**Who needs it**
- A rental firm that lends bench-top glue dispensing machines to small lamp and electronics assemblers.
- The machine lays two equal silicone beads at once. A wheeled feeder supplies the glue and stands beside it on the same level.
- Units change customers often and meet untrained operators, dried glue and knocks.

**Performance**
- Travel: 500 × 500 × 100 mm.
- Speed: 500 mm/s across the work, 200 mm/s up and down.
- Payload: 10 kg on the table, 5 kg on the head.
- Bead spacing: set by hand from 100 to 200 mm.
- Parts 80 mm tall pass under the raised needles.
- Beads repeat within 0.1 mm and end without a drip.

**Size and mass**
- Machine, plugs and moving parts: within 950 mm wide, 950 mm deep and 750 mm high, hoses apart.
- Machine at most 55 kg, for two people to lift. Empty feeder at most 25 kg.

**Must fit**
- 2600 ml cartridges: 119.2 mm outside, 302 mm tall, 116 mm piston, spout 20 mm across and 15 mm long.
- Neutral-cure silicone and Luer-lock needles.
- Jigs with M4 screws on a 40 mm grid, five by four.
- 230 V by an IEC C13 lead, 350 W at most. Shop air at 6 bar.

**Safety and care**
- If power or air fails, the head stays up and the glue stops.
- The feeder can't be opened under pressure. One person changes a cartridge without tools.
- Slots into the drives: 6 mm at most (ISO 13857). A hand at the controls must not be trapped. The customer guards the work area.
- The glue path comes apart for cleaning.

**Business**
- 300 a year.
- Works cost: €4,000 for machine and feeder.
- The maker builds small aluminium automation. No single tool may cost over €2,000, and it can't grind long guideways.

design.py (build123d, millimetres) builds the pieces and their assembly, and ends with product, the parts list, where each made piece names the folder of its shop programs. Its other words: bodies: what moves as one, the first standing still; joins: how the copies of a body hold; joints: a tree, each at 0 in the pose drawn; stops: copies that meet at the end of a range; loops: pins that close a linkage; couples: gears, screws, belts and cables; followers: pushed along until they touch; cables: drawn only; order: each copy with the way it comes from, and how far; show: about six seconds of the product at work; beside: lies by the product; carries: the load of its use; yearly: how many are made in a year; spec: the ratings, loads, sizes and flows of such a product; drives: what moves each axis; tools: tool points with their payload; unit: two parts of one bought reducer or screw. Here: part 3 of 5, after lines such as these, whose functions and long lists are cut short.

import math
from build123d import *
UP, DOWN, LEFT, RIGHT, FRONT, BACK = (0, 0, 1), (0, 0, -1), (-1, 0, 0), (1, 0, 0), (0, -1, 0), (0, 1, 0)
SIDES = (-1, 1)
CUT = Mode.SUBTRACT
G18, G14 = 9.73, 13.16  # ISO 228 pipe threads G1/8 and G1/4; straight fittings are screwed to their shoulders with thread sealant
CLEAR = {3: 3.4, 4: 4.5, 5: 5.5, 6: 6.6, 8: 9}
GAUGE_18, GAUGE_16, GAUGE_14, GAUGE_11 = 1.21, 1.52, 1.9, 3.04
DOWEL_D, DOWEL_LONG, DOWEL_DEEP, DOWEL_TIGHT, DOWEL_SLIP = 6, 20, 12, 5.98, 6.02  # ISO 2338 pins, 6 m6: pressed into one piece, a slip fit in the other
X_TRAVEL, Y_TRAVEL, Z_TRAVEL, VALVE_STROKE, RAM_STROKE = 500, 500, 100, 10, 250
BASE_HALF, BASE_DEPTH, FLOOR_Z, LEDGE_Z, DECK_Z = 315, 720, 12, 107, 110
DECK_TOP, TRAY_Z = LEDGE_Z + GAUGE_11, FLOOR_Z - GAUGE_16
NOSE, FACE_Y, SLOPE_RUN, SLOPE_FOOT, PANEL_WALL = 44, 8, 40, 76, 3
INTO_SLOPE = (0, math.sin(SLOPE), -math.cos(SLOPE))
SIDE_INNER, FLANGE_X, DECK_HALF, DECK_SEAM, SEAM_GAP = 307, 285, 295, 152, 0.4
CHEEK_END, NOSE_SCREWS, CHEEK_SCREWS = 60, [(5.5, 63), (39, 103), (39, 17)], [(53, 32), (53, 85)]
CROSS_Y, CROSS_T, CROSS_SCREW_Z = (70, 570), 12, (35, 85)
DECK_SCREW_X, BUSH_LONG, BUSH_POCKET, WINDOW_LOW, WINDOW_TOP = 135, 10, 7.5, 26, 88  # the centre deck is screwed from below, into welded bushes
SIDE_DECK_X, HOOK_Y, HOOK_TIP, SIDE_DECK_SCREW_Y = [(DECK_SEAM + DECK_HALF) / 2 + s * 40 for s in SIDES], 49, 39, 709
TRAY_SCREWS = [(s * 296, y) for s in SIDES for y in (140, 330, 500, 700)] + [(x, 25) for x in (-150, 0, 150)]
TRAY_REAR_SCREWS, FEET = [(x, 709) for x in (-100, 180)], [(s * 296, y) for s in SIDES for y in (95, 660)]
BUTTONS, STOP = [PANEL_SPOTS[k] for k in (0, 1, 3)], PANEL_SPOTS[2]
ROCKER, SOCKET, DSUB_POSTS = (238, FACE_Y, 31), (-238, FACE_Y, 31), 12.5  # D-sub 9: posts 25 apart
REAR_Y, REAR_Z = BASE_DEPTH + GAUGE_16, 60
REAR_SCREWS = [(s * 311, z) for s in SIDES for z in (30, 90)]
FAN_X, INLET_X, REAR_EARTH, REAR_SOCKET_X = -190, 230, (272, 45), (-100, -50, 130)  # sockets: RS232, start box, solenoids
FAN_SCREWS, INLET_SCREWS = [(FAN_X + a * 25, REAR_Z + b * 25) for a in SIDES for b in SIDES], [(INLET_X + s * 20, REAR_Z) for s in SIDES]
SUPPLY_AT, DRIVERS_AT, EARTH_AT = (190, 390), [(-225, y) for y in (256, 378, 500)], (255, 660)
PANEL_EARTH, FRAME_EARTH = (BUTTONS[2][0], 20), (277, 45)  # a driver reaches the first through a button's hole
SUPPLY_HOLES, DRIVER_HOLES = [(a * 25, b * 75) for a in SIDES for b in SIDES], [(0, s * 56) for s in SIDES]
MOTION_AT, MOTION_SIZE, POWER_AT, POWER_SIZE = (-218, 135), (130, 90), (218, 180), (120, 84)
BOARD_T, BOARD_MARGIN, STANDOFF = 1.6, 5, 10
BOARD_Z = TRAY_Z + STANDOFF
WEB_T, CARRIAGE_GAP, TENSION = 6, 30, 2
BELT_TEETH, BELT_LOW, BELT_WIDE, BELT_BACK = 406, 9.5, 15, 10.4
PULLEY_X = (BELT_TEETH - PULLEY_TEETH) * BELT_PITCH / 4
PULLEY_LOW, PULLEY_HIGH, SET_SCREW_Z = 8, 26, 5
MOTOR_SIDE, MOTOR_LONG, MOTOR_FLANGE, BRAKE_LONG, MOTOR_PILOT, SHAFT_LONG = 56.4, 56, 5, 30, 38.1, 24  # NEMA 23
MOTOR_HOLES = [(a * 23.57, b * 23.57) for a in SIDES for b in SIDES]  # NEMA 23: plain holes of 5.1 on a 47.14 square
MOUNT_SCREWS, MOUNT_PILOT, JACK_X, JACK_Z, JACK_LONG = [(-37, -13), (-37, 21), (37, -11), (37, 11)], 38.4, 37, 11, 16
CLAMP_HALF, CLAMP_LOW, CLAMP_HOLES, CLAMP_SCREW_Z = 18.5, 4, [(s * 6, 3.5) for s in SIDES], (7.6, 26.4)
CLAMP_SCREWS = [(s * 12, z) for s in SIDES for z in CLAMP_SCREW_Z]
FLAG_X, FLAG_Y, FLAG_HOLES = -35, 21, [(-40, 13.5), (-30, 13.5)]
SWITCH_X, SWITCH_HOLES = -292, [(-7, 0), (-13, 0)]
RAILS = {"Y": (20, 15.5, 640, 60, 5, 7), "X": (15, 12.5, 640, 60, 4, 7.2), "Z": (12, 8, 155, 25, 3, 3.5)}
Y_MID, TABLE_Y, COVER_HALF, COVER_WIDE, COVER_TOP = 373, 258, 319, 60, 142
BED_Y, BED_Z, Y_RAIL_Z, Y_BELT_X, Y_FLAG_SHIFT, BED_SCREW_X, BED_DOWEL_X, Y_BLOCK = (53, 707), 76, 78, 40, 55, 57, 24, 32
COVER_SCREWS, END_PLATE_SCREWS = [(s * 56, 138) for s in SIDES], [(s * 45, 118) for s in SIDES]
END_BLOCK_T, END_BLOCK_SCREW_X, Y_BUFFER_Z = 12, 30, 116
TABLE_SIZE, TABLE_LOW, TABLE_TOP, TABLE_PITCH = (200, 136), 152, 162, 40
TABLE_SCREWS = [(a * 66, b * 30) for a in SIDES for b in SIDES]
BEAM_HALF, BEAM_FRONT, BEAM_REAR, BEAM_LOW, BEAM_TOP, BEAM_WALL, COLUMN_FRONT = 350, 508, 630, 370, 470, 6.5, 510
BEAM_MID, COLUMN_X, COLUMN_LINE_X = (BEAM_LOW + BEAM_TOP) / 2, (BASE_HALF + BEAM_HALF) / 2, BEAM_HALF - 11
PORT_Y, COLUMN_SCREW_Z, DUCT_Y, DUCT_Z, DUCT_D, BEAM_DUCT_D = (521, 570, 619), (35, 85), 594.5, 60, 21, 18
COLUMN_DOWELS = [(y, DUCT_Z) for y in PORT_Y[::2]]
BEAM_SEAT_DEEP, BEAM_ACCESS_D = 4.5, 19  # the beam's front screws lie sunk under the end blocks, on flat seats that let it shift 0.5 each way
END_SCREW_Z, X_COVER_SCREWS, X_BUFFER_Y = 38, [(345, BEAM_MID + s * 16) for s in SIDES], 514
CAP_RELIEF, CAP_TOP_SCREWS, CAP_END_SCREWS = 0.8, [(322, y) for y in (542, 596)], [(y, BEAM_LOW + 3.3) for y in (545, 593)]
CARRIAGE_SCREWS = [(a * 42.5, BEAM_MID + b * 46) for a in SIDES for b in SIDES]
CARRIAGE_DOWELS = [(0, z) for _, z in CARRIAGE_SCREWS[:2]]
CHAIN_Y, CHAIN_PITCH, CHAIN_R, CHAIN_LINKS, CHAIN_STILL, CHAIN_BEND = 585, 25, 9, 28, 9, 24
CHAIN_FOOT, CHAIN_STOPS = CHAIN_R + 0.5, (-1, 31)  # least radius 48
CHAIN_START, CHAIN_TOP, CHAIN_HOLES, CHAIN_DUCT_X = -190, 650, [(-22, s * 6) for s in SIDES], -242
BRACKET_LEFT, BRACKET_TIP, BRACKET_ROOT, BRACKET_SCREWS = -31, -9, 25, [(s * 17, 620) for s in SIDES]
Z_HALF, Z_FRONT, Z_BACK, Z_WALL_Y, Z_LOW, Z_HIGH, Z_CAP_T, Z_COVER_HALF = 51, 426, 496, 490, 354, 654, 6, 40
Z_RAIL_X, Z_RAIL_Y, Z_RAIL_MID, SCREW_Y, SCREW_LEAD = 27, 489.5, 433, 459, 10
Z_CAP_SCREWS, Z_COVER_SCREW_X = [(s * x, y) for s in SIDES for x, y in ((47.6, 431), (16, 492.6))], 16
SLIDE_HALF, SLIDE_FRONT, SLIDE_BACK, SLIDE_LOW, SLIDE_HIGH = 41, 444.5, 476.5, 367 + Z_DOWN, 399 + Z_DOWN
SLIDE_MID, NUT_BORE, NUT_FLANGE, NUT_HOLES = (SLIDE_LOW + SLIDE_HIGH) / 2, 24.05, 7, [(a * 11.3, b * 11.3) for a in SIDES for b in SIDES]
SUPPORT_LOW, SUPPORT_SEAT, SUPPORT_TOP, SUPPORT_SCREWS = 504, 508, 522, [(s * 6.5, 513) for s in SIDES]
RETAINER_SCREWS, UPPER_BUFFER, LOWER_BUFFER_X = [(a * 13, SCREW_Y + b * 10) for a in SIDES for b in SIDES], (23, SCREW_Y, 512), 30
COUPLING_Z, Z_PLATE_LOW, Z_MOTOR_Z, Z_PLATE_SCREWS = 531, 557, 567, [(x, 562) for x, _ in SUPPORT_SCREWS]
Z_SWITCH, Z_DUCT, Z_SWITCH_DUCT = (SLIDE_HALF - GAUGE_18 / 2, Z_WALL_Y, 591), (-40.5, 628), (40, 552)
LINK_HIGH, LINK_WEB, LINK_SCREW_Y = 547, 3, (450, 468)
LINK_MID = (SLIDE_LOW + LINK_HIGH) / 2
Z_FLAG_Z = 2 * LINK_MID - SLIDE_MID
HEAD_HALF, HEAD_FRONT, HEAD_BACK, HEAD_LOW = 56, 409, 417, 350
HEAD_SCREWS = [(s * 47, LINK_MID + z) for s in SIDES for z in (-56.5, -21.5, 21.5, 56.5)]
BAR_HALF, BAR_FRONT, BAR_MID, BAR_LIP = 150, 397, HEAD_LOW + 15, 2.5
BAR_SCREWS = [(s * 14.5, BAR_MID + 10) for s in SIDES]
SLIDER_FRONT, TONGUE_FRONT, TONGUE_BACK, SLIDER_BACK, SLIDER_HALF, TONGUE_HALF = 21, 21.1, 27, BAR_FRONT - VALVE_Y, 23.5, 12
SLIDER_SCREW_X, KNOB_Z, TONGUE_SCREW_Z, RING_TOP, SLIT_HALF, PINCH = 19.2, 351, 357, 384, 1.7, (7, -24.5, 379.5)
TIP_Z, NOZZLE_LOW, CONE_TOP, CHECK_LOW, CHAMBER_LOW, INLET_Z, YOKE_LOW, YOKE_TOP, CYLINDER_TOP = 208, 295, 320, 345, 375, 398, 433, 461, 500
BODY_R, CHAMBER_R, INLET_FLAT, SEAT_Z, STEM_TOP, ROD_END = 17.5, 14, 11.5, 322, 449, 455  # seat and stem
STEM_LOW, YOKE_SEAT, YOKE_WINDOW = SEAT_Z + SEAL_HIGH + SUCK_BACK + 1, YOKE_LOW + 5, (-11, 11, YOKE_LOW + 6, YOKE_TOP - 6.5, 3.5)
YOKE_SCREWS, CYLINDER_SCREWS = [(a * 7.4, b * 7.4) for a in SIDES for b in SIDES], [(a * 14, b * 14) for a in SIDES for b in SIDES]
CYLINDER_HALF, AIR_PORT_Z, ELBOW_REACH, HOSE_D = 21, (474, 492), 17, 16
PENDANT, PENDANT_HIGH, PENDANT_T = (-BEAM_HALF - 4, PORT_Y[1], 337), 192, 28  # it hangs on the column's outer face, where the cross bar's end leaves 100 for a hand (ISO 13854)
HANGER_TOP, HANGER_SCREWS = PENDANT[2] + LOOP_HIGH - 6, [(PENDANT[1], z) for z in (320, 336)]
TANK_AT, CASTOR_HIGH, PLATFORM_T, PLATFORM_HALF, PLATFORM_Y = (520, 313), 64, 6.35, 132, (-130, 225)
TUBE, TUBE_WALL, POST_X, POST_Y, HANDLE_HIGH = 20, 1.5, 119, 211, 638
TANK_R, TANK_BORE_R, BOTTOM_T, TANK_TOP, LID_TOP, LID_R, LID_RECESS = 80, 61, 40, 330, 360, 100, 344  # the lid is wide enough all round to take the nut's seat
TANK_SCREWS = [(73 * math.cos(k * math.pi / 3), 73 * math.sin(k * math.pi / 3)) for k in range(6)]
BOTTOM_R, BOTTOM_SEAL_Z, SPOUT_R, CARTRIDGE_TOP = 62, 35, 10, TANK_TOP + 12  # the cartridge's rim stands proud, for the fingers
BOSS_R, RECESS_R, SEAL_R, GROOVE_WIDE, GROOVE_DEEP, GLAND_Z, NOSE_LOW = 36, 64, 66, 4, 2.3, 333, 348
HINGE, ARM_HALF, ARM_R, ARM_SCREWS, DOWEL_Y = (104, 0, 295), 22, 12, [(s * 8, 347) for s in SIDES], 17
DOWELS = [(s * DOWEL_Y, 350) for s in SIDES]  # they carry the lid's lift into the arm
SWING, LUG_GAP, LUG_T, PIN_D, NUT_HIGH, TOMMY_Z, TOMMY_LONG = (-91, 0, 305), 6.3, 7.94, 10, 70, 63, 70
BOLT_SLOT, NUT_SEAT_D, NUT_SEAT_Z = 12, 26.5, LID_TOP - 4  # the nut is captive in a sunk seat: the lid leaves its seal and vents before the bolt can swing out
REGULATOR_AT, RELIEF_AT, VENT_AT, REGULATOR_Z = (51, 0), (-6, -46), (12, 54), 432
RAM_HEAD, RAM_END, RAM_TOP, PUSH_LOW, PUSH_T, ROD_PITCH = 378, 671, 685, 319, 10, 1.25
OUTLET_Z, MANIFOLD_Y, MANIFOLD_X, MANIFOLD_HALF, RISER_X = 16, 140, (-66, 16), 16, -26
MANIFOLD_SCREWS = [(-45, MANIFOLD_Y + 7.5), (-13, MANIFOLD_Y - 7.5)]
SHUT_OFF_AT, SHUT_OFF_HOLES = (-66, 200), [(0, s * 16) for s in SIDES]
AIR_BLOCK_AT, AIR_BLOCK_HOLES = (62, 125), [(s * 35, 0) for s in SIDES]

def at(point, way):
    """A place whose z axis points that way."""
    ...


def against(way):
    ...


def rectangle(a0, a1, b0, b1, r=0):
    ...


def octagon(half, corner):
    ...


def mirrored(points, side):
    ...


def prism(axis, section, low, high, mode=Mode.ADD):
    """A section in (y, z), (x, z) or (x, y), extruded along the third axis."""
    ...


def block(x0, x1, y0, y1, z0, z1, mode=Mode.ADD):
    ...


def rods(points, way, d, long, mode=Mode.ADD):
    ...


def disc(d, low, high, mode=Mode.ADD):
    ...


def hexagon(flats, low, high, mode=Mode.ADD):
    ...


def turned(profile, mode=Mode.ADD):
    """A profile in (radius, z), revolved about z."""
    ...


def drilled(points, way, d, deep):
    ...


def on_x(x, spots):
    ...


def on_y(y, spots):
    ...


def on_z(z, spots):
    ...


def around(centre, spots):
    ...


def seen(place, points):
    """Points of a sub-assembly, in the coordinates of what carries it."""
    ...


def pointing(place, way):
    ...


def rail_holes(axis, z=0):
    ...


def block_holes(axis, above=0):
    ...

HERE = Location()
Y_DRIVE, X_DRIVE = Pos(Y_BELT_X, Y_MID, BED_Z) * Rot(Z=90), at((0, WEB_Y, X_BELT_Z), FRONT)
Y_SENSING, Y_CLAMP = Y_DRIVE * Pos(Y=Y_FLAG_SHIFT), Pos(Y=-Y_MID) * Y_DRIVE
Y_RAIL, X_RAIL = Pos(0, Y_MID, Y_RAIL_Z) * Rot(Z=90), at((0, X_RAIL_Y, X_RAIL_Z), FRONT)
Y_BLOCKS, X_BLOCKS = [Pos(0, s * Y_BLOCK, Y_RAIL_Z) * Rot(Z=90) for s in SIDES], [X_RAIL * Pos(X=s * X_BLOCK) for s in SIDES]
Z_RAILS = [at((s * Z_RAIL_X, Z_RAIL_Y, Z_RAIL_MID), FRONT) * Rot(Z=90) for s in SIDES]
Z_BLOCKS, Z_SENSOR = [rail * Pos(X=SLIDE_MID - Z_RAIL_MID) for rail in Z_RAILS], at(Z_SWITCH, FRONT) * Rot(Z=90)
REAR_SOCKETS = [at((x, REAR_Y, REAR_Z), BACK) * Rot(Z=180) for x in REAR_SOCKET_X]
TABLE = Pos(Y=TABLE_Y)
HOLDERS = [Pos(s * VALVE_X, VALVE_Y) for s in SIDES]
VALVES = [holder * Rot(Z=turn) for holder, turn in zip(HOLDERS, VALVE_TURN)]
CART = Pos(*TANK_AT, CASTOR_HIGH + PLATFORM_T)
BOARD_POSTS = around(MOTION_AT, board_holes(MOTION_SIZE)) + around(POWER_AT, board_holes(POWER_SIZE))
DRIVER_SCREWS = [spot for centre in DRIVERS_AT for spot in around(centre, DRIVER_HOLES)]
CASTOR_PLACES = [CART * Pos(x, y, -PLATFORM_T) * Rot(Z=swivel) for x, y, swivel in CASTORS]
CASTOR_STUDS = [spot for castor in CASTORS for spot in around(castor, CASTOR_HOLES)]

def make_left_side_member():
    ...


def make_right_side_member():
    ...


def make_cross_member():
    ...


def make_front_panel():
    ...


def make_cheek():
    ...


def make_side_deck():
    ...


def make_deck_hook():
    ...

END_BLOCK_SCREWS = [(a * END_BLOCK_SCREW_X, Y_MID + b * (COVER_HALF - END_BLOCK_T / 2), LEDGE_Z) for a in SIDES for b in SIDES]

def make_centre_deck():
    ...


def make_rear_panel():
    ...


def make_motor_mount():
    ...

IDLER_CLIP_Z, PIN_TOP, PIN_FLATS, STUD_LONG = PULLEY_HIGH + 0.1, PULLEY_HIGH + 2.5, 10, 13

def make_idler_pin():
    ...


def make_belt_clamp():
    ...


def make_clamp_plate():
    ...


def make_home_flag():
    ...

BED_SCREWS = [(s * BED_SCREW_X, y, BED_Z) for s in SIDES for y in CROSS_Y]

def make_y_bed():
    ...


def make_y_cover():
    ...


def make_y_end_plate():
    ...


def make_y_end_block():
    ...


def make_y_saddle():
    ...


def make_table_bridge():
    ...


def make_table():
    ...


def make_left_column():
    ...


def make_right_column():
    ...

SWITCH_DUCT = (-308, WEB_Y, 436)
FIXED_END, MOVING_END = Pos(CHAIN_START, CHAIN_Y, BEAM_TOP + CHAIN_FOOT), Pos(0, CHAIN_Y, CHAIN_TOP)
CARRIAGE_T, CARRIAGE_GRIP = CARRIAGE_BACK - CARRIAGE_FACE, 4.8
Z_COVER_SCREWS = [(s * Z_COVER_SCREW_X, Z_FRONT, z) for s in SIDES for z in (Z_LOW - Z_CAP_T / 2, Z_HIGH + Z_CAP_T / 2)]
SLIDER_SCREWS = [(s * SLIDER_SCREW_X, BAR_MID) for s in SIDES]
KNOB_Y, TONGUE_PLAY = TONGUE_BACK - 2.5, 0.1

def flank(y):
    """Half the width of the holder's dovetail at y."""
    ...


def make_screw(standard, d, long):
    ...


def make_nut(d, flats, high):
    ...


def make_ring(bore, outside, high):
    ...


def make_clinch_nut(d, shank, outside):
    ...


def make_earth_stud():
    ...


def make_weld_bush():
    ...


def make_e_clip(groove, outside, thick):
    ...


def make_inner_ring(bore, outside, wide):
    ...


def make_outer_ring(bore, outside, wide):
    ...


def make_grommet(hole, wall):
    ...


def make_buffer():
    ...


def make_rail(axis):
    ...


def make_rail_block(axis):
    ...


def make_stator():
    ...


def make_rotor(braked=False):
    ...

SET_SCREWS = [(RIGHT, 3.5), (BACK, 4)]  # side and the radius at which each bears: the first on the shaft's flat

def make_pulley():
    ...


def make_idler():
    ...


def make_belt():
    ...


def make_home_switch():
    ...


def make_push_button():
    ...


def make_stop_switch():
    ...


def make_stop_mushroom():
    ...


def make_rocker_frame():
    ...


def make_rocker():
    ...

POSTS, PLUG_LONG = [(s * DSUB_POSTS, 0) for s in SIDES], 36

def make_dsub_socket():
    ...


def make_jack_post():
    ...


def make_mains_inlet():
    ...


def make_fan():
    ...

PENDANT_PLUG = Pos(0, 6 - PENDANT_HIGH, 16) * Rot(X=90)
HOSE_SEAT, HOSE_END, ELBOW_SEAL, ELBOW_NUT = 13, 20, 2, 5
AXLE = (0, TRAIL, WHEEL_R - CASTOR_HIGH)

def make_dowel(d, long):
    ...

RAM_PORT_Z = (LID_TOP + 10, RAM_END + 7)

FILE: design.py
def make_ram_head():
    with BuildPart() as part:
        turned([(6.03, NOSE_LOW), (12, NOSE_LOW), (12, LID_TOP), (20, LID_TOP), (20, RAM_HEAD), (6.03, RAM_HEAD)])
        drilled([(0, 20, RAM_PORT_Z[0])], FRONT, G18, 7)
    return part.part


def make_ram_barrel():
    with BuildPart() as part:
        turned([(7, RAM_HEAD), (19.5, RAM_HEAD), (19.5, RAM_END), (16, RAM_END), (16, RAM_END - 20 - RAM_STROKE), (7, RAM_END - 20 - RAM_STROKE)])
    return part.part


def make_ram_end():
    with BuildPart() as part:
        turned([(0, RAM_END), (20, RAM_END), (20, RAM_TOP, 1.5), (0, RAM_TOP)])
        prism("z", rectangle(-8, 8, -10, 10, 3), RAM_TOP, RAM_TOP + 28)
        drilled([(-8, 0, RAM_TOP + 17)], RIGHT, 10, 16)
        drilled([(0, 20, RAM_PORT_Z[1])], FRONT, G18, 7)
    return part.part


def make_ram_rod():
    with BuildPart() as part:
        turned([(0, PUSH_LOW + 1), (5, PUSH_LOW + 1), (5, PUSH_LOW + PUSH_T), (6, PUSH_LOW + PUSH_T), (6, RAM_END - 20), (15.95, RAM_END - 20), (15.95, RAM_END), (0, RAM_END)])
    return part.part


NIPPLE_HIGH, OUTLET_LONG = REGULATOR_Z - 20 - LID_TOP, MANIFOLD_Y - MANIFOLD_HALF - BOTTOM_R


def make_nipple(long, thread):
    with BuildPart() as part:
        disc(G14, -thread, long + thread)
        hexagon(16, 0, 12)
        disc(15, 12, long - 12)
        hexagon(16, long - 12, long)
        disc(8, -thread, long + thread, CUT)
    return part.part


def make_regulator():
    with BuildPart() as part:
        prism("x", rectangle(-17, 17, -20, 20, 6), -14, 20)
        rods([(-20, 0, 0)], RIGHT, 24, 6)
        disc(G14, -20, -10, CUT)
        disc(G18, 12, 20, CUT)
        drilled([(4, -17, 0)], BACK, G14, 8)
        drilled([(20, 0, 0)], LEFT, 24, 8)
    return part.part


def make_regulator_knob():
    with BuildPart() as part:
        disc(24, -7, 0)
        prism("z", octagon(19, 5), 0, 10)
        rods([(a * 14, b * 14, 10) for a in SIDES for b in SIDES], UP, 5, 2)  # the bonnet's screws
        turned([(0, 10), (17, 10), (17, 20), (13, 20), (13, 24), (15, 24), (14, 58, 3), (0, 58)])
        with BuildSketch(Plane.XY.offset(28)), PolarLocations(15.3, 12):
            Circle(1.8)
        extrude(amount=31, mode=CUT)
    return part.part


def make_gauge():
    with BuildPart() as part:
        disc(G18, -6, 0)
        hexagon(12, 0, 5)
        turned([(0, 5), (20, 5, 2), (20, 19), (0, 19)])
    return part.part


def make_gauge_bezel():
    with BuildPart() as part:
        turned([(0, 19), (20, 19), (20, 16), (21, 16), (21, 28, 1.5), (18, 28), (18, 26.5), (0, 26.5)])
        with BuildSketch(Plane.XY.offset(26.5)):
            with PolarLocations(15, 11, -45, 297):
                Rectangle(3, 0.6)
            Polygon((-1, -3), (1, -3), (0, 13), align=None)
        extrude(amount=-0.3, mode=CUT)
    return part.part


def make_relief_valve():
    with BuildPart() as part:
        disc(G14, -8, 0)
        hexagon(15, 0, 8)
        disc(4, 8, 36)
        disc(6, -8, 4, CUT)
    return part.part


def make_relief_cap():
    with BuildPart() as part:
        turned([(2, 8), (8, 8), (8, 16), (6.5, 17), (6.5, 20), (7.5, 21), (7.5, 28, 1.5), (2, 28)])
    return part.part


def make_vent_valve():
    with BuildPart() as part:
        disc(G14, -8, 0)
        hexagon(17, 0, 28)
        rods([(0, 0, 16)], BACK, 9, 12)
        block(-2.5, 2.5, 12, 16, 13.5, 18.5)
        rods([(0, 16, 16)], BACK, 9, 3)  # the nut over the lever
        disc(6, -8, 10, CUT)
        disc(6, 22, 28, CUT)
    return part.part


def make_vent_lever():
    with BuildPart() as part:
        prism("y", [(7, 10, 3), (7, 22, 3), (-52, 23, 4), (-52, 14, 4)], 12, 16)
        block(-2.5, 2.5, 12, 16, 13.5, 18.5, CUT)
    return part.part


AIR_STATIONS = (-20, 0, 20)


def make_air_valve_block():
    """Two 5/2 solenoid valves for the glue valves and a hand valve for the ram, on one base."""
    with BuildPart() as part:
        block(-40, 40, -16, 16, 0, 6)
        block(-30, 30, -16, 16, 6, 18)
        for x in AIR_STATIONS:
            block(x - 9, x + 9, -24, 18, 18, 42)
            rods([(x, -10, 42), (x, 4, 42)], UP, 9, 10)
            drilled([(x, -10, 52), (x, 4, 52)], DOWN, 4, 8)
        for x in AIR_STATIONS[:2]:
            block(x - 8, x + 8, 18, 44, 20, 48)
            rods([(x, 44, 34)], BACK, 6, 5)  # the coil's plug
        rods([(AIR_STATIONS[2], 18, 30)], BACK, 12, 20)
        rods([(s * 15, -16, 11) for s in SIDES], FRONT, 9, 8)
        drilled(on_z(0, AIR_BLOCK_HOLES), UP, CLEAR[4], 6)
    return part.part


SHUT_OFF_PORTS = [(s * 22, 0, 24) for s in SIDES]


def make_shut_off_valve():
    """Turned off, it shuts the supply and exhausts ram, glue valves and, back through the regulator, the tank."""
    with BuildPart() as part:
        prism("z", rectangle(-8, 8, -21, 21, 4), 0, 6)
        prism("z", rectangle(-14, 14, -10, 10, 2), 0, 19)
        rods([(-27, 0, 10)], RIGHT, 12, 54)
        rods(SHUT_OFF_PORTS, DOWN, 9.5, 14)
        disc(12, 19, 22)
        prism("z", rectangle(-2.5, 2.5, -11, 11, 2), 22, 30)  # wing knob
        drilled(SHUT_OFF_PORTS, DOWN, 6, 8)
        drilled(on_z(0, SHUT_OFF_HOLES), UP, CLEAR[4], 6)
    return part.part


# ---- The cable chain rolls as the carriage runs

def root_of(rising, low, high):
    for _ in range(30):
        mid = (low + high) / 2
        low, high = (mid, high) if rising(mid) < 0 else (low, mid)
    return mid


def chain_headings(x):
    """The angle of each link with the carriage at x: flat on the beam, round the bend, and up to the moving end."""
    def headings(lying, rise):
        return [max(0, min((k - lying) * CHAIN_BEND, rise + (180 - rise) * max(0, 1 - (CHAIN_LINKS - k) / 4))) for k in range(CHAIN_LINKS)]

    def span(angles, share):
        return sum(CHAIN_PITCH * share(math.radians(a)) for a in angles)

    def high_enough(lying):
        return headings(lying, root_of(lambda rise: CHAIN_TOP - BEAM_TOP - CHAIN_FOOT - span(headings(lying, rise), math.sin), 100, 180))

    return high_enough(root_of(lambda lying: CHAIN_START + span(high_enough(lying), math.cos) - x, 0, CHAIN_LINKS - 8))


def chain_bends(x):
    """The bend at the far end of each link that moves."""
    headings = chain_headings(x) + [180]
    return {f"chain {k + 1}": headings[k + 1] - headings[k] for k in range(CHAIN_STILL, CHAIN_LINKS)}


def chain_body(k):  # the first links are hinged like the rest, but never leave the beam
    return "frame" if k < CHAIN_STILL else f"chain link {k + 1}" if k < CHAIN_LINKS else "carriage"


CHAIN, CHAIN_DRAWN = [], chain_bends(0)
for heading in chain_headings(0):
    CHAIN.append(Pos((CHAIN[-1] * Pos(X=CHAIN_PITCH) if CHAIN else FIXED_END).position) * Rot(Y=-heading))


# ---- Every copy, in the order of assembly

PLACES, BODIES, SCREWS, JOINS = {}, {"frame": []}, {}, []
STANDARDS = {"Cap": "ISO4762", "Button": "ISO7380", "Countersunk": "ISO10642", "Set": "ISO4026"}


def put(pieces, body, places=HERE, side=UP, travel=60, join=None, **how):
    """A step: copies at these places, brought from that side. Several pieces, each with its body, are one bought unit."""
    names = []
    for place in places if isinstance(places, list) else [places]:
        for piece, its_body in zip(pieces, body) if isinstance(pieces, tuple) else [(pieces, body)]:
            PLACES.setdefault(piece, []).append(place)
            names.append(last(piece))
            BODIES.setdefault(its_body, []).append(names[-1])
    if join:
        JOINS.extend([name, last(join[0]), join[1]] for name in names)
    return {"put": names, **(how or {"from": side, "travel": travel})}


def last(piece):
    return f"{piece}-{len(PLACES[piece])}"


def screws(head, d, long, body, points, way, travel=None, locked=False):
    name = f"{head} screw M{d}x{long}" + " with thread lock" * locked
    SCREWS[name] = (STANDARDS[head], d, long)
    return put(name, body, [at(p, against(way)) for p in points], against(way), travel or long + 2)


def group(name, steps, side, travel, **how):
    return [{"group": name, "steps": steps}, {"put": ["@" + name], **(how or {"from": side, "travel": travel})}]


def bearing(size, inner, outer, place, side):
    return put((f"{size} bearing inner ring", f"{size} bearing outer ring"), (inner, outer), place, side, 40)


def dsub(place, nuts):
    out = pointing(place, UP)
    steps = [put("D-sub socket", "frame", place, out, 20), put("Jack post", "frame", [place * Pos(x, y, 1) for x, y in POSTS], out, 10)]
    return steps + [put("Nut M3", "frame", [place * Pos(x, y, -GAUGE_16 - 2.4) * Rot(Z=30) for x, y in POSTS], against(out), 10)] if nuts else steps


def dowels(long, body, points, way, sunk, into):
    """Pins pressed so deep into a piece, which stand out of its face that way."""
    return put(f"Dowel 6x{long}", body, [at(p, way) * Pos(Z=-sunk) for p in points], way, long, (into, "press"))


def belt_drive(axis, web, drive, sensing):
    out, into, along = pointing(drive, UP), pointing(drive, DOWN), pointing(drive, RIGHT)
    rotor, pulley, pin, switch = f"{axis} rotor", drive * Pos(X=PULLEY_X), drive * Pos(X=-PULLEY_X), sensing * Pos(SWITCH_X, FLAG_Y)
    motor = [put(("Stepper stator", "Stepper rotor"), ("frame", rotor), pulley), put("Motor mount", "frame", pulley, out, 40),
             screws("Cap", 4, 8, "frame", seen(pulley, on_z(-MOTOR_FLANGE, MOTOR_HOLES)), out, 60, locked=True), put("Pulley", rotor, pulley, out, 30),
             *[screws("Set", 4, 5, rotor, seen(pulley, [Vector(side) * (r + 5) + (0, 0, SET_SCREW_Z)]), pointing(pulley, against(side)), locked=True) for side, r in SET_SCREWS]]
    return [dowels(DOWEL_LONG, "frame", seen(pulley, [(JACK_X, 0, 0)]), out, WEB_T, web), *group(f"{axis} motor", motor, out, 120),
            put("Washer M4", "frame", [pulley * Pos(x, y, GAUGE_11) for x, y in MOUNT_SCREWS], out, 30),
            screws("Button", 4, 10, "frame", seen(pulley, on_z(GAUGE_11 + 0.8, MOUNT_SCREWS)), into),
            screws("Set", 4, JACK_LONG, "frame", seen(pulley, [(JACK_X + DOWEL_D / 2 + JACK_LONG, 0, JACK_Z)]), against(along)),
            put("Idler pin", "frame", pin, out), put("Nut M6", "frame", pin * at((0, 0, -WEB_T), DOWN), path=[[10 * v for v in into], [-90 * v for v in along]]),
            put("Home switch", "frame", switch, out), screws("Cap", 3, 8, "frame", seen(switch, on_z(3, SWITCH_HOLES)), into)]


def idler_and_belt(axis, drive):
    """The belt's ends are clamped first. Its loop is laid round the pulley, and the idler goes onto its pin inside the loop, so no flange is crossed"""
    out, idler, pin = pointing(drive, UP), f"{axis} idler", drive * Pos(X=-PULLEY_X)
    wheel = [put("Idler", idler, pin)]
    for z, side in ((PULLEY_LOW, against(out)), (PULLEY_HIGH - 5, out)):
        wheel.append(bearing(686, "frame", idler, pin * Pos(Z=z), side))
        JOINS.append([last("686 bearing outer ring"), last("Idler"), "press"])
    wheel.insert(2, put("Idler spacer", "frame", pin * Pos(Z=PULLEY_LOW + 5), out, 30))
    return [*group(idler, wheel, out, 60), put("Idler clip", "frame", pin * Pos(Z=IDLER_CLIP_Z) * Rot(Z=180), pointing(drive, RIGHT), 15), put("Belt", "frame", drive, in_place="threaded")]


def belt_clamp(body, drive, sensing, grip, long):
    out, into, across = pointing(drive, UP), pointing(drive, DOWN), pointing(drive, BACK)
    return [*group(f"{body} clamp", [put("Belt clamp", body, drive), put("Clamp plate", body, drive, across, 10),
                                     screws("Button", 3, 12, body, seen(drive, on_y(BELT_BACK + GAUGE_14, CLAMP_SCREWS)), against(across), locked=True)], into, 40),
            screws("Cap", 4, long, body, seen(drive, on_z(CARRIAGE_GAP + grip, CLAMP_HOLES)), into, locked=True),
            put("Home flag", body, sensing, into, 40), screws("Button", 3, 6, body, seen(sensing, on_z(CARRIAGE_GAP - GAUGE_18, FLAG_HOLES)), out, locked=True)]


def rail(axis, body, place):
    m, grip = RAILS[axis][4:]
    return [put(f"{axis} rail", body, place, pointing(place, UP), 80),
            screws("Cap", m, {"Y": 14, "X": 16, "Z": 8}[axis], body, seen(place, rail_holes(axis, grip)), pointing(place, DOWN))]


def earth_screw(point, out, long):
    """Into a thread that is kept bare."""
    place = at(point, out)
    return [put("Earth tag", "frame", place, out, 10), put("Toothed washer", "frame", place * Pos(Z=1), out, 10), screws("Button", 4, long, "frame", seen(place, [(0, 0, 2)]), against(out))]

def frame_steps():
    steps = [put("Left side member", "frame")]
    for y in CROSS_Y:
        steps += [put("Cross member", "frame", Pos(Y=y), RIGHT), dowels(DOWEL_LONG, "frame", [(BED_DOWEL_X, y, BED_Z - WEB_T)], UP, DOWEL_DEEP, "Cross member")]
    steps.append(put("Right side member", "frame", side=RIGHT))
    for s, name in zip(SIDES, ("Left", "Right")):
        steps += [screws("Countersunk", 6, 20, "frame", [(s * BASE_HALF, y, z) for y in CROSS_Y for z in CROSS_SCREW_Z], (-s, 0, 0)),
                  *group(f"{name} column".lower(), [put(f"{name} column", "frame"),
                                                    dowels(DOWEL_LONG, "frame", on_x(s * BASE_HALF, COLUMN_DOWELS), (-s, 0, 0), DOWEL_DEEP, f"{name} column")], (s, 0, 0), 60),
                  screws("Cap", 8, 20, "frame", [(s * SIDE_INNER, y, z) for y in PORT_Y[::2] for z in COLUMN_SCREW_Z], (s, 0, 0), 70),
                  put("Column bush", "frame", at((s * SIDE_INNER, DUCT_Y, DUCT_Z), (s, 0, 0)), (-s, 0, 0), 70)]
    out, behind = against(INTO_SLOPE), Pos(Z=-PANEL_WALL - 3.02)
    steps += earth_screw(*on_y(CROSS_Y[1] + CROSS_T / 2, [FRAME_EARTH]), BACK, 10)
    steps += group("front panel", [put("Front panel", "frame"), *earth_screw((*PANEL_EARTH, FLOOR_Z + 5), UP, 6),
                                   put("Push button", "frame", [at(p, out) for p in BUTTONS], out),
                                   put("Button nut", "frame", [at(p, out) * behind for p in BUTTONS], INTO_SLOPE, 40),
                                   put(("Stop switch", "Stop mushroom"), ("frame",) * 2, at(STOP, out), out),
                                   put("Stop nut", "frame", at(STOP, out) * behind, INTO_SLOPE, 45),
                                   put(("Rocker frame", "Rocker"), ("frame",) * 2, at(ROCKER, FRONT), FRONT), *dsub(at(SOCKET, FRONT), False)], FRONT, 80)
    JOINS.append(["Rocker frame-1", "Front panel-1", "snap"])
    for s in SIDES:
        steps += [put("Cheek", "frame", Pos(X=s * (BASE_HALF + GAUGE_14 / 2) - GAUGE_14 / 2), (s, 0, 0)),
                  screws("Button", 4, 8, "frame", on_x(s * (BASE_HALF + GAUGE_14), NOSE_SCREWS + CHEEK_SCREWS), (-s, 0, 0))]
    return steps


def bushes(deck, spots):
    return put("Weld bush", "frame", [at(p, DOWN) for p in on_z(LEDGE_Z, spots)], DOWN, 15, (deck, "weld"))


def side_deck_steps():
    """The lids go on only when every lead inside is plugged in."""
    steps = []
    for s, name, place in zip(SIDES, ("left", "right"), (Pos(X=-DECK_SEAM - DECK_HALF), HERE)):
        spots = [(s * x, HOOK_Y) for x in SIDE_DECK_X]
        lid = [put("Side deck", "frame", place), bushes("Side deck", spots), put("Deck hook", "frame", place, DOWN, 15),
               screws("Button", 3, 6, "frame", on_z(LEDGE_Z - BUSH_LONG - GAUGE_18, spots), UP, locked=True)]
        steps += [*group(f"{name} deck", lid, None, None, path=[[0, NOSE - HOOK_TIP + 2, 0], [0, 0, 30], [0, -750, 0]]),
                  screws("Countersunk", 3, 8, "frame", [(s * x, SIDE_DECK_SCREW_Y, DECK_TOP) for x in SIDE_DECK_X], DOWN)]
    return steps


def y_steps():
    ends = [Pos(Y=Y_MID) * Rot(Z=turn) * Pos(Y=-COVER_HALF) for turn in (0, 180)]
    clamp, blocks = TABLE * Y_CLAMP, [TABLE * place for place in Y_BLOCKS]
    deck_screws = [(s * DECK_SCREW_X, y) for s in SIDES for y in CROSS_Y]
    steps = [*group("y axis", [put("Y bed", "frame"), *rail("Y", "frame", Y_RAIL), *[put("Y rail block", "table", place, FRONT, 300) for place in blocks[::-1]],
                               *belt_drive("y", "Y bed", Y_DRIVE, Y_SENSING)], UP, 120),
             screws("Cap", 5, 14, "frame", BED_SCREWS, DOWN),
             *group("centre deck", [put("Centre deck", "frame"), bushes("Centre deck", deck_screws), put("Y end block", "frame", ends), screws("Button", 4, 10, "frame", END_BLOCK_SCREWS, UP),
                                    *[put("Buffer", "frame", end * at((0, END_BLOCK_T, Y_BUFFER_Z), BACK), pointing(end, BACK), 15) for end in ends]], UP, 60),
             screws("Cap", 3, 14, "frame", on_z(WINDOW_TOP, deck_screws), UP, 100),
             *group("saddle", [put("Y saddle", "table", TABLE), *belt_clamp("table", clamp, clamp * Pos(Y=Y_FLAG_SHIFT), 10, 16)], UP, 60),
             screws("Cap", 5, 14, "table", [p for place in blocks for p in seen(place, block_holes("Y", 8.5))], DOWN),
             *idler_and_belt("y", Y_DRIVE),
             put("Y cover", "frame", Pos(Y=Y_MID))]
    for end in ends:
        inward = pointing(end, BACK)
        steps += [put("Y end plate", "frame", end, against(inward), 20), screws("Button", 4, 8, "frame", seen(end, on_y(-GAUGE_14, COVER_SCREWS)), inward),
                  screws("Button", 5, 12, "frame", seen(end, on_y(-GAUGE_14, END_PLATE_SCREWS)), inward)]
    return steps + [put("Table bridge", "table", TABLE), put("Table", "table", TABLE), screws("Cap", 5, 40, "table", seen(TABLE, on_z(TABLE_TOP - 7, TABLE_SCREWS)), DOWN)]


def earth_stud(sheet, place, nuts):
    """Each nut has its own terminals and toothed washer."""
    inward = pointing(place, UP)
    steps = [put("Earth stud", "frame", place, against(inward), 20, (sheet, "press"))]
    for k in range(nuts):
        steps += [put(piece, "frame", place * Pos(Z=GAUGE_16 + 5.2 * k + z), inward) for z, piece in enumerate(("Earth tag", "Toothed washer", "Nut M4"))]
    return steps


def electric_steps():
    rear = [put("Rear panel", "frame"), *earth_stud("Rear panel", at(on_y(REAR_Y, [REAR_EARTH])[0], FRONT), nuts=1),
            put("Small clinch nut", "frame", [at((s * x, SIDE_DECK_SCREW_Y, LEDGE_Z - GAUGE_16), DOWN) for s in SIDES for x in SIDE_DECK_X], DOWN, 10, ("Rear panel", "press")),
            put("Clinch nut", "frame", [Pos(x, y, FLOOR_Z + GAUGE_16) for x, y in TRAY_REAR_SCREWS], UP, 10, ("Rear panel", "press")),
            put("Fan", "frame", at((FAN_X, BASE_DEPTH, REAR_Z), FRONT), FRONT), screws("Button", 4, 20, "frame", on_y(REAR_Y, FAN_SCREWS), FRONT),
            put("Nut M4", "frame", [at(p, FRONT) for p in on_y(BASE_DEPTH - 15, FAN_SCREWS)], FRONT, 15),
            put("Mains inlet", "frame", at((INLET_X, REAR_Y, REAR_Z), BACK) * Rot(Z=180), BACK), screws("Button", 3, 8, "frame", on_y(REAR_Y + 3, INLET_SCREWS), FRONT),
            put("Nut M3", "frame", [at(p, FRONT) for p in on_y(BASE_DEPTH, INLET_SCREWS)], FRONT, 15),
            *[step for place in REAR_SOCKETS for step in dsub(place, True)]]
    tray = [put("Floor tray", "frame"),
            put("Small clinch nut", "frame", [at(p, DOWN) for p in on_z(TRAY_Z, DRIVER_SCREWS)], DOWN, 10, ("Floor tray", "press")),
            put("Standoff", "frame", [Pos(x, y, TRAY_Z) for x, y in BOARD_POSTS], DOWN, 20, ("Floor tray", "press")),
            *earth_stud("Floor tray", Pos(*EARTH_AT, TRAY_Z), nuts=2),
            put("Power supply", "frame", Pos(*SUPPLY_AT, FLOOR_Z)), screws("Button", 4, 6, "frame", on_z(TRAY_Z, around(SUPPLY_AT, SUPPLY_HOLES)), UP),
            put("Stepper driver", "frame", [Pos(x, y, FLOOR_Z) for x, y in DRIVERS_AT]), screws("Cap", 3, 8, "frame", on_z(FLOOR_Z + 4, DRIVER_SCREWS), DOWN),
            put("Motion board", "frame", Pos(*MOTION_AT, BOARD_Z)), put("Power board", "frame", Pos(*POWER_AT, BOARD_Z)),
            screws("Button", 3, 6, "frame", on_z(BOARD_Z + BOARD_T, BOARD_POSTS), DOWN)]
    return [*group("rear panel", rear, BACK, 60), screws("Button", 4, 10, "frame", on_y(REAR_Y, REAR_SCREWS), FRONT),
            *group("floor tray", tray, DOWN, 60), screws("Button", 4, 8, "frame", on_z(TRAY_Z, TRAY_SCREWS + TRAY_REAR_SCREWS), UP),
            put("Foot", "frame", [Pos(x, y) for x, y in FEET], DOWN, 20)]


def turned_about(centre, **turn):
    return Pos(centre) * Rot(**turn) * Pos(against(centre))


def x_steps():
    floor = BEAM_LOW + BEAM_WALL
    steps = [*group("beam", [put("Beam", "frame"), put("Beam grommet", "frame", [Pos(s * COLUMN_X, DUCT_Y, BEAM_LOW) for s in SIDES], DOWN, 20)], UP, 60),
             screws("Button", 8, 16, "frame", [(s * COLUMN_X, PORT_Y[0], floor - BEAM_SEAT_DEEP) for s in SIDES], DOWN, 130),
             screws("Cap", 8, 20, "frame", [(s * COLUMN_X, y, floor) for s in SIDES for y in PORT_Y[1:]], DOWN, 130),
             put("Large grommet", "frame", at((CHAIN_DUCT_X, CHAIN_Y, BEAM_TOP), DOWN), UP, 15), put("Small grommet", "frame", at(SWITCH_DUCT, BACK), FRONT, 15),
             *rail("X", "frame", X_RAIL), *[put("X rail block", "carriage", place, RIGHT, 420) for place in X_BLOCKS], *belt_drive("x", "Beam", X_DRIVE, X_DRIVE),
             *group("x carriage", [put("X carriage", "carriage"), *belt_clamp("carriage", X_DRIVE, X_DRIVE, CARRIAGE_GRIP, 10)], FRONT, 60),
             screws("Cap", 4, 10, "carriage", [p for place in X_BLOCKS for p in seen(place, block_holes("X", CARRIAGE_GRIP))], BACK),
             *idler_and_belt("x", X_DRIVE)]
    for s in SIDES:
        end, inward = turned_about((0, 0, BEAM_MID), Y=90 - 90 * s), (-s, 0, 0)
        steps += [*group(f"beam end {s + 2}", [put("Beam end block", "frame", end), put("Buffer", "frame", at((s * BASE_HALF, X_BUFFER_Y, BEAM_MID), inward), inward, 15)], FRONT, 60),
                  screws("Cap", 4, 40, "frame", [(s * COLUMN_X, BEAM_FRONT + 7, BEAM_MID + k * END_SCREW_Z) for k in SIDES], BACK),
                  put("Beam end cap", "frame", turned_about((0, (BEAM_FRONT + BEAM_REAR) / 2, 0), Z=90 - 90 * s), (s, 0, 0)),
                  screws("Button", 3, 6, "frame", on_z(BEAM_TOP + GAUGE_18, mirrored(CAP_TOP_SCREWS, s)), DOWN),
                  screws("Button", 3, 6, "frame", on_x(s * (BEAM_HALF + GAUGE_18), CAP_END_SCREWS), inward)]
    return steps + [put("X cover", "frame", HERE, RIGHT, 720),
                    screws("Button", 3, 8, "frame", on_y(BEAM_FRONT - GAUGE_11, X_COVER_SCREWS + mirrored(X_COVER_SCREWS, -1)), BACK)]


def z_steps():
    axis, flag_holes = Pos(Y=SCREW_Y), [(y, Z_FLAG_Z) for y in LINK_SCREW_Y]
    steps = [dowels(12, "carriage", on_y(Z_BACK, CARRIAGE_DOWELS), FRONT, 7, "X carriage"),
             put("Z housing", "carriage", side=FRONT), screws("Button", 5, 12, "carriage", on_y(Z_WALL_Y, CARRIAGE_SCREWS), BACK),
             put("Grommet", "carriage", at(on_y(Z_WALL_Y, [Z_DUCT])[0], BACK), BACK, 15), put("Small grommet", "carriage", at(on_y(Z_WALL_Y, [Z_SWITCH_DUCT])[0], BACK), BACK, 15),
             *[step for place in Z_RAILS for step in rail("Z", "carriage", place)], put("Z rail block", "head", Z_BLOCKS, DOWN)]
    slide = [put(("Ball screw", "Ball nut"), ("z rotor", "head"), axis), put("Z slide", "head", travel=200),
             screws("Button", 4, 16, "head", seen(axis, on_z(SLIDE_LOW - NUT_FLANGE, NUT_HOLES)), UP, locked=True),
             *group("screw support", [put("Z bearing block", "carriage"), *[bearing(708, "z rotor", "carriage", axis * Pos(Z=SUPPORT_SEAT + z), UP) for z in (0, 7)],
                                      put("Bearing retainer", "carriage"), screws("Button", 3, 8, "carriage", on_z(SUPPORT_TOP + GAUGE_14, RETAINER_SCREWS), DOWN),
                                      put("Buffer", "carriage", at(UPPER_BUFFER, DOWN), DOWN, 25)], UP, 60),
             put("Lock nut", "z rotor", axis * Pos(Z=SUPPORT_TOP), UP, 30)]
    for s in SIDES:
        slide += [put("Z link", "head", turned_about((0, 0, LINK_MID), Y=90 - 90 * s), (s, 0, 0), 20),
                  screws("Button", 5, 12, "head", [(s * (SLIDE_HALF + LINK_WEB), y, SLIDE_MID) for y in LINK_SCREW_Y], (-s, 0, 0), locked=True)]
    slide += [screws("Button", 5, 10, "head", on_x(SLIDE_HALF + LINK_WEB, flag_holes), LEFT, locked=True), put("Z flag", "head", path=[[-8, 0, 0], [0, 0, 40]]),
              put("Nut M5", "head", [at(p, LEFT) for p in on_x(SLIDE_HALF - GAUGE_18, flag_holes)], path=[[-8, 0, 0], [0, 0, 40]])]
    return steps + [*group("z slide", slide, UP, 320), screws("Cap", 5, 14, "carriage", on_y(Z_BACK, SUPPORT_SCREWS), FRONT),
                    screws("Cap", 3, 35, "head", [p for place in Z_BLOCKS for p in seen(place, block_holes("Z", SLIDE_BACK - SLIDE_FRONT))], BACK),
                    put("Home switch", "carriage", Z_SENSOR, UP), screws("Cap", 3, 8, "carriage", seen(Z_SENSOR, on_z(3, SWITCH_HOLES)), BACK, 90),
                    *group("z motor", [put(("Z stepper stator", "Z stepper rotor", "Z brake"), ("carriage", "z rotor", "carriage"), at((0, SCREW_Y, Z_MOTOR_Z), DOWN)),
                                       put("Z motor plate", "carriage", side=DOWN), screws("Cap", 4, 12, "carriage", seen(axis, on_z(Z_MOTOR_Z + MOTOR_FLANGE, MOTOR_HOLES)), DOWN, 100, locked=True),
                                       put("Coupling", "z rotor", axis * Pos(Z=COUPLING_Z), DOWN, 30, ("Z stepper rotor", "clamp"))], UP, 140),
                    screws("Cap", 5, 14, "carriage", on_y(Z_BACK, Z_PLATE_SCREWS), FRONT),
                    put("Z cap", "carriage", Pos(Z=Z_HIGH)), screws("Countersunk", 3, 12, "carriage", on_z(Z_HIGH + Z_CAP_T, Z_CAP_SCREWS), DOWN),
                    *group("z foot", [put("Z cap", "carriage", Pos(Z=Z_LOW) * Rot(Y=180)), put("Buffer", "carriage", Pos(-LOWER_BUFFER_X, SCREW_Y, Z_LOW), UP, 15)], DOWN, 30),
                    screws("Countersunk", 3, 12, "carriage", on_z(Z_LOW - Z_CAP_T, Z_CAP_SCREWS), UP),
                    put("Z cover", "carriage", side=FRONT), screws("Button", 3, 8, "carriage", Z_COVER_SCREWS, BACK)]


def chain_steps():
    return [*group("chain bracket", [put("Chain bracket", "carriage"),
                                     put("Clinch nut", "carriage", [at(p, DOWN) for p in seen(MOVING_END, on_z(-CHAIN_FOOT - GAUGE_11, CHAIN_HOLES))], DOWN, 10, ("Chain bracket", "press"))], BACK, 60),
            screws("Button", 4, 8, "carriage", on_y(Z_BACK + GAUGE_11, BRACKET_SCREWS), FRONT),
            put("Chain fixed end", "frame", FIXED_END), screws("Button", 4, 8, "frame", seen(FIXED_END, on_z(3 - CHAIN_FOOT, CHAIN_HOLES)), DOWN),
            put("Chain moving end", "carriage", MOVING_END), screws("Button", 4, 8, "carriage", seen(MOVING_END, on_z(3 - CHAIN_FOOT, CHAIN_HOLES)), DOWN),
            *[put("Chain link", chain_body(k), place, in_place="opened") for k, place in enumerate(CHAIN)]]  # the chain comes linked, and snaps onto its ends


GLUE_ELBOW = at((0, -INLET_FLAT, INLET_Z), FRONT)
HOSE_START = Pos(0, -INLET_FLAT - ELBOW_REACH, INLET_Z + HOSE_SEAT)
AIR_ELBOWS = [at((CYLINDER_HALF, 0, z), RIGHT) * Rot(Z=135) for z in AIR_PORT_Z]


def elbow(name, body, place):
    return put((name, f"{name} nut", f"{name} seal"), (body,) * 3, place, pointing(place, UP), 20)


def valve_steps(s, name, holder, valve):
    spool, ports = f"{name} spool", pointing(valve, RIGHT)
    unit = [put("Glue chamber", "head", valve), put("Stem seal", "head", valve * Pos(Z=YOKE_LOW - 4), UP, 15), put("Valve yoke", "head", valve),
            screws("Cap", 3, 10, "head", seen(valve, on_z(YOKE_SEAT, YOKE_SCREWS)), DOWN),
            *group(f"{name} actuator", [put(("Valve cylinder", "Valve piston"), ("head", spool), valve),
                                        *group(f"{name} stem", [put("Valve stem", spool, valve), put("Thin nut M5", spool, valve * Pos(Z=ROD_END - 2.5), UP, 15)], DOWN, 20)], UP, 160),
            screws("Cap", 4, 40, "head", seen(valve, on_z(CYLINDER_TOP - 4.5, CYLINDER_SCREWS)), DOWN),
            put("Valve O-ring", "head", valve * Pos(Z=CHAMBER_LOW - 16.5), DOWN), elbow("Glue elbow", "head", valve * GLUE_ELBOW),
            put("Air elbow", "head", [valve * place for place in AIR_ELBOWS], ports, 15)]
    slider = holder * Pos(X=s * TONGUE_PLAY)  # the knob wedges the dovetail against the far flank and the floor of its groove
    return [put("Slot nut", "head", slider, (s, 0, 0), 140), put("Valve slider", "head", slider, FRONT),
            screws("Cap", 3, 14, "head", seen(slider, on_y(SLIDER_FRONT + 4, SLIDER_SCREWS)), BACK),
            put("Valve holder", "head", holder, UP, 40, ("Glue chamber", "clamp")),
            screws("Button", 3, 5, "head", seen(slider, [(0, TONGUE_BACK, TONGUE_SCREW_Z)]), BACK, 15, locked=True),
            put("Thumb knob", "head", holder * at((s * flank(KNOB_Y), KNOB_Y, KNOB_Z), (s, 0, 0)), (s, 0, 0), 20),
            *group(f"{name} valve", unit, UP, 100), screws("Cap", 3, 14, "head", seen(holder, [PINCH]), LEFT),
            put("Check body", "head", valve, DOWN, 70), put("Valve O-ring", "head", valve * Pos(Z=CHECK_LOW - 16.5), DOWN, 20), put("Valve spool", spool, valve, DOWN, 20),
            *group(f"{name} nozzle", [put("Valve nozzle", "head", valve), put("Seat seal", "head", valve * Pos(Z=SEAT_Z + 4) * Rot(X=180), UP, 30)], DOWN, 50),
            put("Needle adapter", "head", valve, DOWN, 20),
            put("Needle", "head", valve, DOWN, 15, ("Needle adapter", "press")),  # a quarter turn in the Luer lock's thread draws it onto the taper
            put("Hose end", "head", valve * HOSE_START, UP, 25, ("Glue elbow", "press")),  # hose end, hose and sleeved end are one length, pushed over the barbs
            put("Hose clip", "head", valve * HOSE_START * Rot(Z=30 + 30 * s), UP, 22, ("Hose end", "clamp"))]


def head_steps():
    return [put("Head plate", "head", side=FRONT), screws("Cap", 4, 10, "head", on_y(HEAD_FRONT + 4.5, HEAD_SCREWS), BACK),
            put("Cross bar", "head", side=FRONT), screws("Button", 5, 20, "head", on_y(BAR_FRONT, BAR_SCREWS), BACK),
            *[step for valve in zip(SIDES, ("left", "right"), HOLDERS, VALVES) for step in valve_steps(*valve)]]


HUNG = at(PENDANT, LEFT) * Rot(Z=180)


def pendant_steps():
    JOINS.append(["Pendant loop-1", "Pendant hanger-1", "rests"])
    return [put("Pendant hanger", "frame", side=LEFT), screws("Button", 3, 6, "frame", on_x(-BEAM_HALF - GAUGE_18, HANGER_SCREWS), RIGHT),
            *group("pendant", [put(("Pendant case", "Pendant display", "Pendant keypad", "Pendant loop"), ("frame",) * 4, HUNG),
                               put("D-sub plug", "frame", HUNG * PENDANT_PLUG, DOWN, 20)], None, None, path=[[0, 0, 6], [-60, 0, 0]]),
            put("D-sub plug", "frame", at(SOCKET, FRONT), FRONT, 20), put("D-sub plug", "frame", REAR_SOCKETS[2], BACK, 20)]


OUTLET_ELBOW = at((MANIFOLD_X[0], MANIFOLD_Y, OUTLET_Z), LEFT) * Rot(Z=180)
RISERS = [(MANIFOLD_X[0] - ELBOW_REACH, MANIFOLD_Y, OUTLET_Z + HOSE_SEAT), (RISER_X, MANIFOLD_Y, OUTLET_Z + MANIFOLD_HALF + 6)]
SLEEVE_LONG, REGULATOR = 150, Pos(*REGULATOR_AT, REGULATOR_Z)
RAM_ELBOWS = [at((0, 20, z), BACK) * Rot(Z=turn) for z, turn in zip(RAM_PORT_Z, (-60, 90))]
AIR_INLET, AIR_PLUG = REGULATOR * at((4, -17, 0), FRONT) * Rot(Z=-110), at((404, 490, 159), (-0.7, 0, 0.7))


def cart_steps():
    steps = [put("Platform", "frame", CART), put("Handle post", "frame", [CART * Pos(s * POST_X, POST_Y) * Rot(Z=90 + 90 * s) for s in SIDES], join=("Platform", "weld")),  # MIG
             put("Handle bar", "frame", CART * Pos(0, POST_Y, HANDLE_HIGH - TUBE / 2) * Rot(Y=90), join=("Handle post", "weld")),
             put("Weld stud", "frame", [CART * at(p, DOWN) for p in on_z(-PLATFORM_T, CASTOR_STUDS)], DOWN, 15, ("Platform", "weld"))]
    JOINS.append(["Handle bar-1", "Handle post-1", "weld"])
    for k, place in enumerate(CASTOR_PLACES, 1):
        kind = "Braked castor" if place.position.Y > TANK_AT[1] else "Castor"
        steps.append(put((f"{kind} plate", f"{kind} fork"), ("frame", f"castor {k}"), place, DOWN))
        steps[-1]["put"] += put(f"{kind} wheel", f"castor wheel {k}", place * at(AXLE, RIGHT))["put"]
    steps.append(put("Nylon insert nut", "frame", [CART * at(p, DOWN) for p in on_z(-PLATFORM_T - 2, CASTOR_STUDS)], DOWN, 80))
    lug_face = LUG_GAP + LUG_T
    tank = [put("Tank tube", "frame", CART), put("Hinge lug", "frame", CART, RIGHT, join=("Tank tube", "weld")),  # TIG
            *[put("Bolt lug", "frame", CART * Pos(Y=y), LEFT, join=("Tank tube", "weld")) for y in (-lug_face, LUG_GAP)],
            *group("tank bottom", [put("Tank bottom", "frame", CART), put("Bottom O-ring", "frame", CART * Pos(Z=BOTTOM_SEAL_Z)),
                                   put("Spout O-ring", "frame", CART * Pos(Z=BOTTOM_SEAL_Z))], DOWN, 80),
            put("Outlet nipple", "frame", CART * at((0, BOTTOM_R, OUTLET_Z), BACK), BACK, 40), put("Outlet manifold", "frame", CART, BACK, 20),
            elbow("Outlet elbow", "frame", CART * OUTLET_ELBOW), put("Hose tail", "frame", CART * Pos(RISERS[1]) * Pos(Z=-6), UP, 20)]
    lid = [put("Tank lid", "lid", CART), put("Lid O-ring", "lid", CART * Pos(Z=TANK_TOP + GROOVE_DEEP / 2), DOWN, 20, ("Tank lid", "press")),  # it is stretched into its groove
           put("Hinge dowel", "lid", [CART * at(p, RIGHT) for p in on_x(HINGE[0] - ARM_R - DOWEL_DEEP, DOWELS)], RIGHT, 20, ("Tank lid", "press")),
           put("Hinge arm", "lid", CART, RIGHT), screws("Cap", 8, 40, "lid", seen(CART, on_x(HINGE[0] + ARM_R, ARM_SCREWS)), LEFT),
           put("Nut M4", "lid", [CART * Pos(HINGE[0] - 4, s * DOWEL_Y, LID_TOP) for s in SIDES]),
           screws("Cap", 4, 25, "lid", seen(CART, [(HINGE[0] - 4, s * DOWEL_Y, LID_TOP + 18) for s in SIDES]), DOWN),
           # vent valve and regulator are screwed in while the lid is clear for their lever and knob to swing round; the cylinder comes last
           put(("Vent valve", "Vent lever"), ("lid",) * 2, CART * Pos(*VENT_AT, LID_TOP), UP, 20), put(("Relief valve", "Relief cap"), ("lid",) * 2, CART * Pos(*RELIEF_AT, LID_TOP), UP, 20),
           put("Regulator nipple", "lid", CART * Pos(*REGULATOR_AT, LID_TOP), UP, 20),
           *group("regulator", [{"put": put("Regulator", "lid", CART * REGULATOR)["put"] + put("Regulator knob", "lid", CART * REGULATOR * at((20, 0, 0), RIGHT))["put"]},
                                put(("Gauge", "Gauge bezel"), ("lid",) * 2, CART * REGULATOR * Pos(Z=20), UP, 20), put("Regulator elbow", "lid", CART * AIR_INLET, FRONT, 15)], UP, 30),
           put("Rod seal", "lid", CART * Pos(Z=GLAND_Z), UP, 40), put(("Ram head", "Ram barrel", "Ram end", "Ram rod"), ("lid", "lid", "lid", "ram"), CART),
           put("Push plate", "ram", CART, DOWN, 30), put("Ram elbow", "lid", [CART * place for place in RAM_ELBOWS], path=[[0, 7, 0], [0, 0, 60]])]
    steps += [*group("tank", tank, UP, 60), screws("Cap", 6, 20, "frame", seen(CART, on_z(-PLATFORM_T, TANK_SCREWS)), UP),
              screws("Cap", 4, 12, "frame", seen(CART, on_z(-PLATFORM_T, MANIFOLD_SCREWS)), UP),
              put("Shut-off valve", "frame", CART * Pos(*SHUT_OFF_AT)), screws("Cap", 4, 12, "frame", seen(CART, on_z(6, around(SHUT_OFF_AT, SHUT_OFF_HOLES))), DOWN, 50),
              put("Air valve block", "frame", CART * Pos(*AIR_BLOCK_AT)), screws("Cap", 4, 12, "frame", seen(CART, on_z(6, around(AIR_BLOCK_AT, AIR_BLOCK_HOLES))), DOWN),
              put(("Cartridge", "Cartridge piston"), ("frame", "cartridge piston"), CART, UP, 320), *group("lid", lid, UP, 80),
              put("Hinge pin", "frame", CART * at(HINGE, BACK) * Pos(Z=-ARM_HALF), FRONT), put("Pin clip", "frame", CART * at(HINGE, BACK) * Pos(Z=ARM_HALF + 0.25) * Rot(Z=180), RIGHT, 30),
              put("Eye bolt", "eye bolt", CART * Pos(SWING), LEFT, 40),
              put("Bolt pin", "frame", CART * at(SWING, BACK) * Pos(Z=-lug_face), FRONT), put("Pin clip", "frame", CART * at(SWING, BACK) * Pos(Z=lug_face + 0.25), LEFT, 30),
              *group("clamp nut", [put("Clamp nut", "clamp nut", CART * Pos(SWING[0], 0, NUT_SEAT_Z)),
                                   put("Tommy bar", "clamp nut", CART * at((SWING[0] - TOMMY_LONG / 2, 0, NUT_SEAT_Z + TOMMY_Z), RIGHT), LEFT, join=("Clamp nut", "press"))], UP, 40)]
    for riser, barb in zip(RISERS, ("Outlet elbow", "Hose tail")):
        steps += [put("Hose sleeve", "frame", CART * Pos(riser), UP, 25, (barb, "press")), put("Hose clip", "frame", CART * Pos(riser), UP, 160, ("Hose sleeve", "clamp"))]
    return steps + [put("Air plug", "frame", AIR_PLUG)]


ORDER = frame_steps() + y_steps() + electric_steps() + x_steps() + z_steps() + chain_steps() + side_deck_steps() + head_steps() + pendant_steps() + cart_steps()


def copies(name, piece=None):
    piece = piece or make_screw(*SCREWS[name])
    return [place * piece for place in PLACES[name]]


if __name__ == "__main__":
    assembly = Compound(children=[
        *copies("Left side member", make_left_side_member()),  # Left side member
        *copies("Cross member", make_cross_member()),  # Cross member
        *copies("Dowel 6x20", make_dowel(DOWEL_D, DOWEL_LONG)),  # Dowel 6x20
        *copies("Right side member", make_right_side_member()),  # Right side member
        *copies("Left column", make_left_column()),  # Left column
        *copies("Column bush", make_grommet(DUCT_D, 14)),  # Column bush
        *copies("Right column", make_right_column()),  # Right column
        *copies("Earth tag", make_ring(4.3, 12, 1)),  # Earth tag
        *copies("Toothed washer", make_ring(4.3, 8, 1)),  # Toothed washer
        *copies("Front panel", make_front_panel()),  # Front panel
        *copies("Push button", make_push_button()),  # Push button
        *copies("Button nut", make_nut(19, 22, 3)),  # Button nut
        *copies("Stop switch", make_stop_switch()),  # Stop switch
        *copies("Stop mushroom", make_stop_mushroom()),  # Stop mushroom
        *copies("Stop nut", make_nut(22, 25, 3)),  # Stop nut
        *copies("Rocker frame", make_rocker_frame()),  # Rocker frame
        *copies("Rocker", make_rocker()),  # Rocker
        *copies("D-sub socket", make_dsub_socket()),  # D-sub socket
        *copies("Jack post", make_jack_post()),  # Jack post
        *copies("Cheek", make_cheek()),  # Cheek
        *copies("Y bed", make_y_bed()),  # Y bed
        *copies("Y rail", make_rail("Y")),  # Y rail
        *copies("Y rail block", make_rail_block("Y")),  # Y rail block
        *copies("Stepper stator", make_stator()),  # Stepper stator
        *copies("Stepper rotor", make_rotor()),  # Stepper rotor
        *copies("Motor mount", make_motor_mount()),  # Motor mount
        *copies("Pulley", make_pulley()),  # Pulley
        *copies("Idler pin", make_idler_pin()),  # Idler pin
        *copies("Nut M6", make_nut(6, 10, 5.2)),  # Nut M6
        *copies("Idler", make_idler()),  # Idler
        *copies("686 bearing inner ring", make_inner_ring(6, 8.2, 5)),  # 686 bearing inner ring
        *copies("686 bearing outer ring", make_outer_ring(8.2, 13, 5)),  # 686 bearing outer ring
        *copies("Idler spacer", make_ring(6.2, 8, PULLEY_HIGH - PULLEY_LOW - 10)),  # Idler spacer
        *copies("Idler clip", make_e_clip(5, 11, 0.7)),  # Idler clip
        *copies("Home switch", make_home_switch()),  # Home switch
        *copies("Y end block", make_y_end_block()),  # Y end block
        *copies("Buffer", make_buffer()),  # Buffer
        *copies("Centre deck", make_centre_deck()),  # Centre deck
        *copies("Weld bush", make_weld_bush()),  # Weld bush
        *copies("Side deck", make_side_deck()),  # Side deck
        *copies("Deck hook", make_deck_hook()),  # Deck hook
        *copies("Y saddle", make_y_saddle()),  # Y saddle
        *copies("Belt clamp", make_belt_clamp()),  # Belt clamp
        *copies("Clamp plate", make_clamp_plate()),  # Clamp plate
        *copies("Home flag", make_home_flag()),  # Home flag
        *copies("Belt", make_belt()),  # Belt
        *copies("Y cover", make_y_cover()),  # Y cover
        *copies("Y end plate", make_y_end_plate()),  # Y end plate
        *copies("Table bridge", make_table_bridge()),  # Table bridge
        *copies("Table", make_table()),  # Table
        *copies("Rear panel", make_rear_panel()),  # Rear panel
        *copies("Earth stud", make_earth_stud()),  # Earth stud
        *copies("Nut M4", make_nut(4, 7, 3.2)),  # Nut M4
        *copies("Clinch nut", make_clinch_nut(4, 5.4, 7.9)),  # Clinch nut
        *copies("Fan", make_fan()),  # Fan
        *copies("Mains inlet", make_mains_inlet()),  # Mains inlet
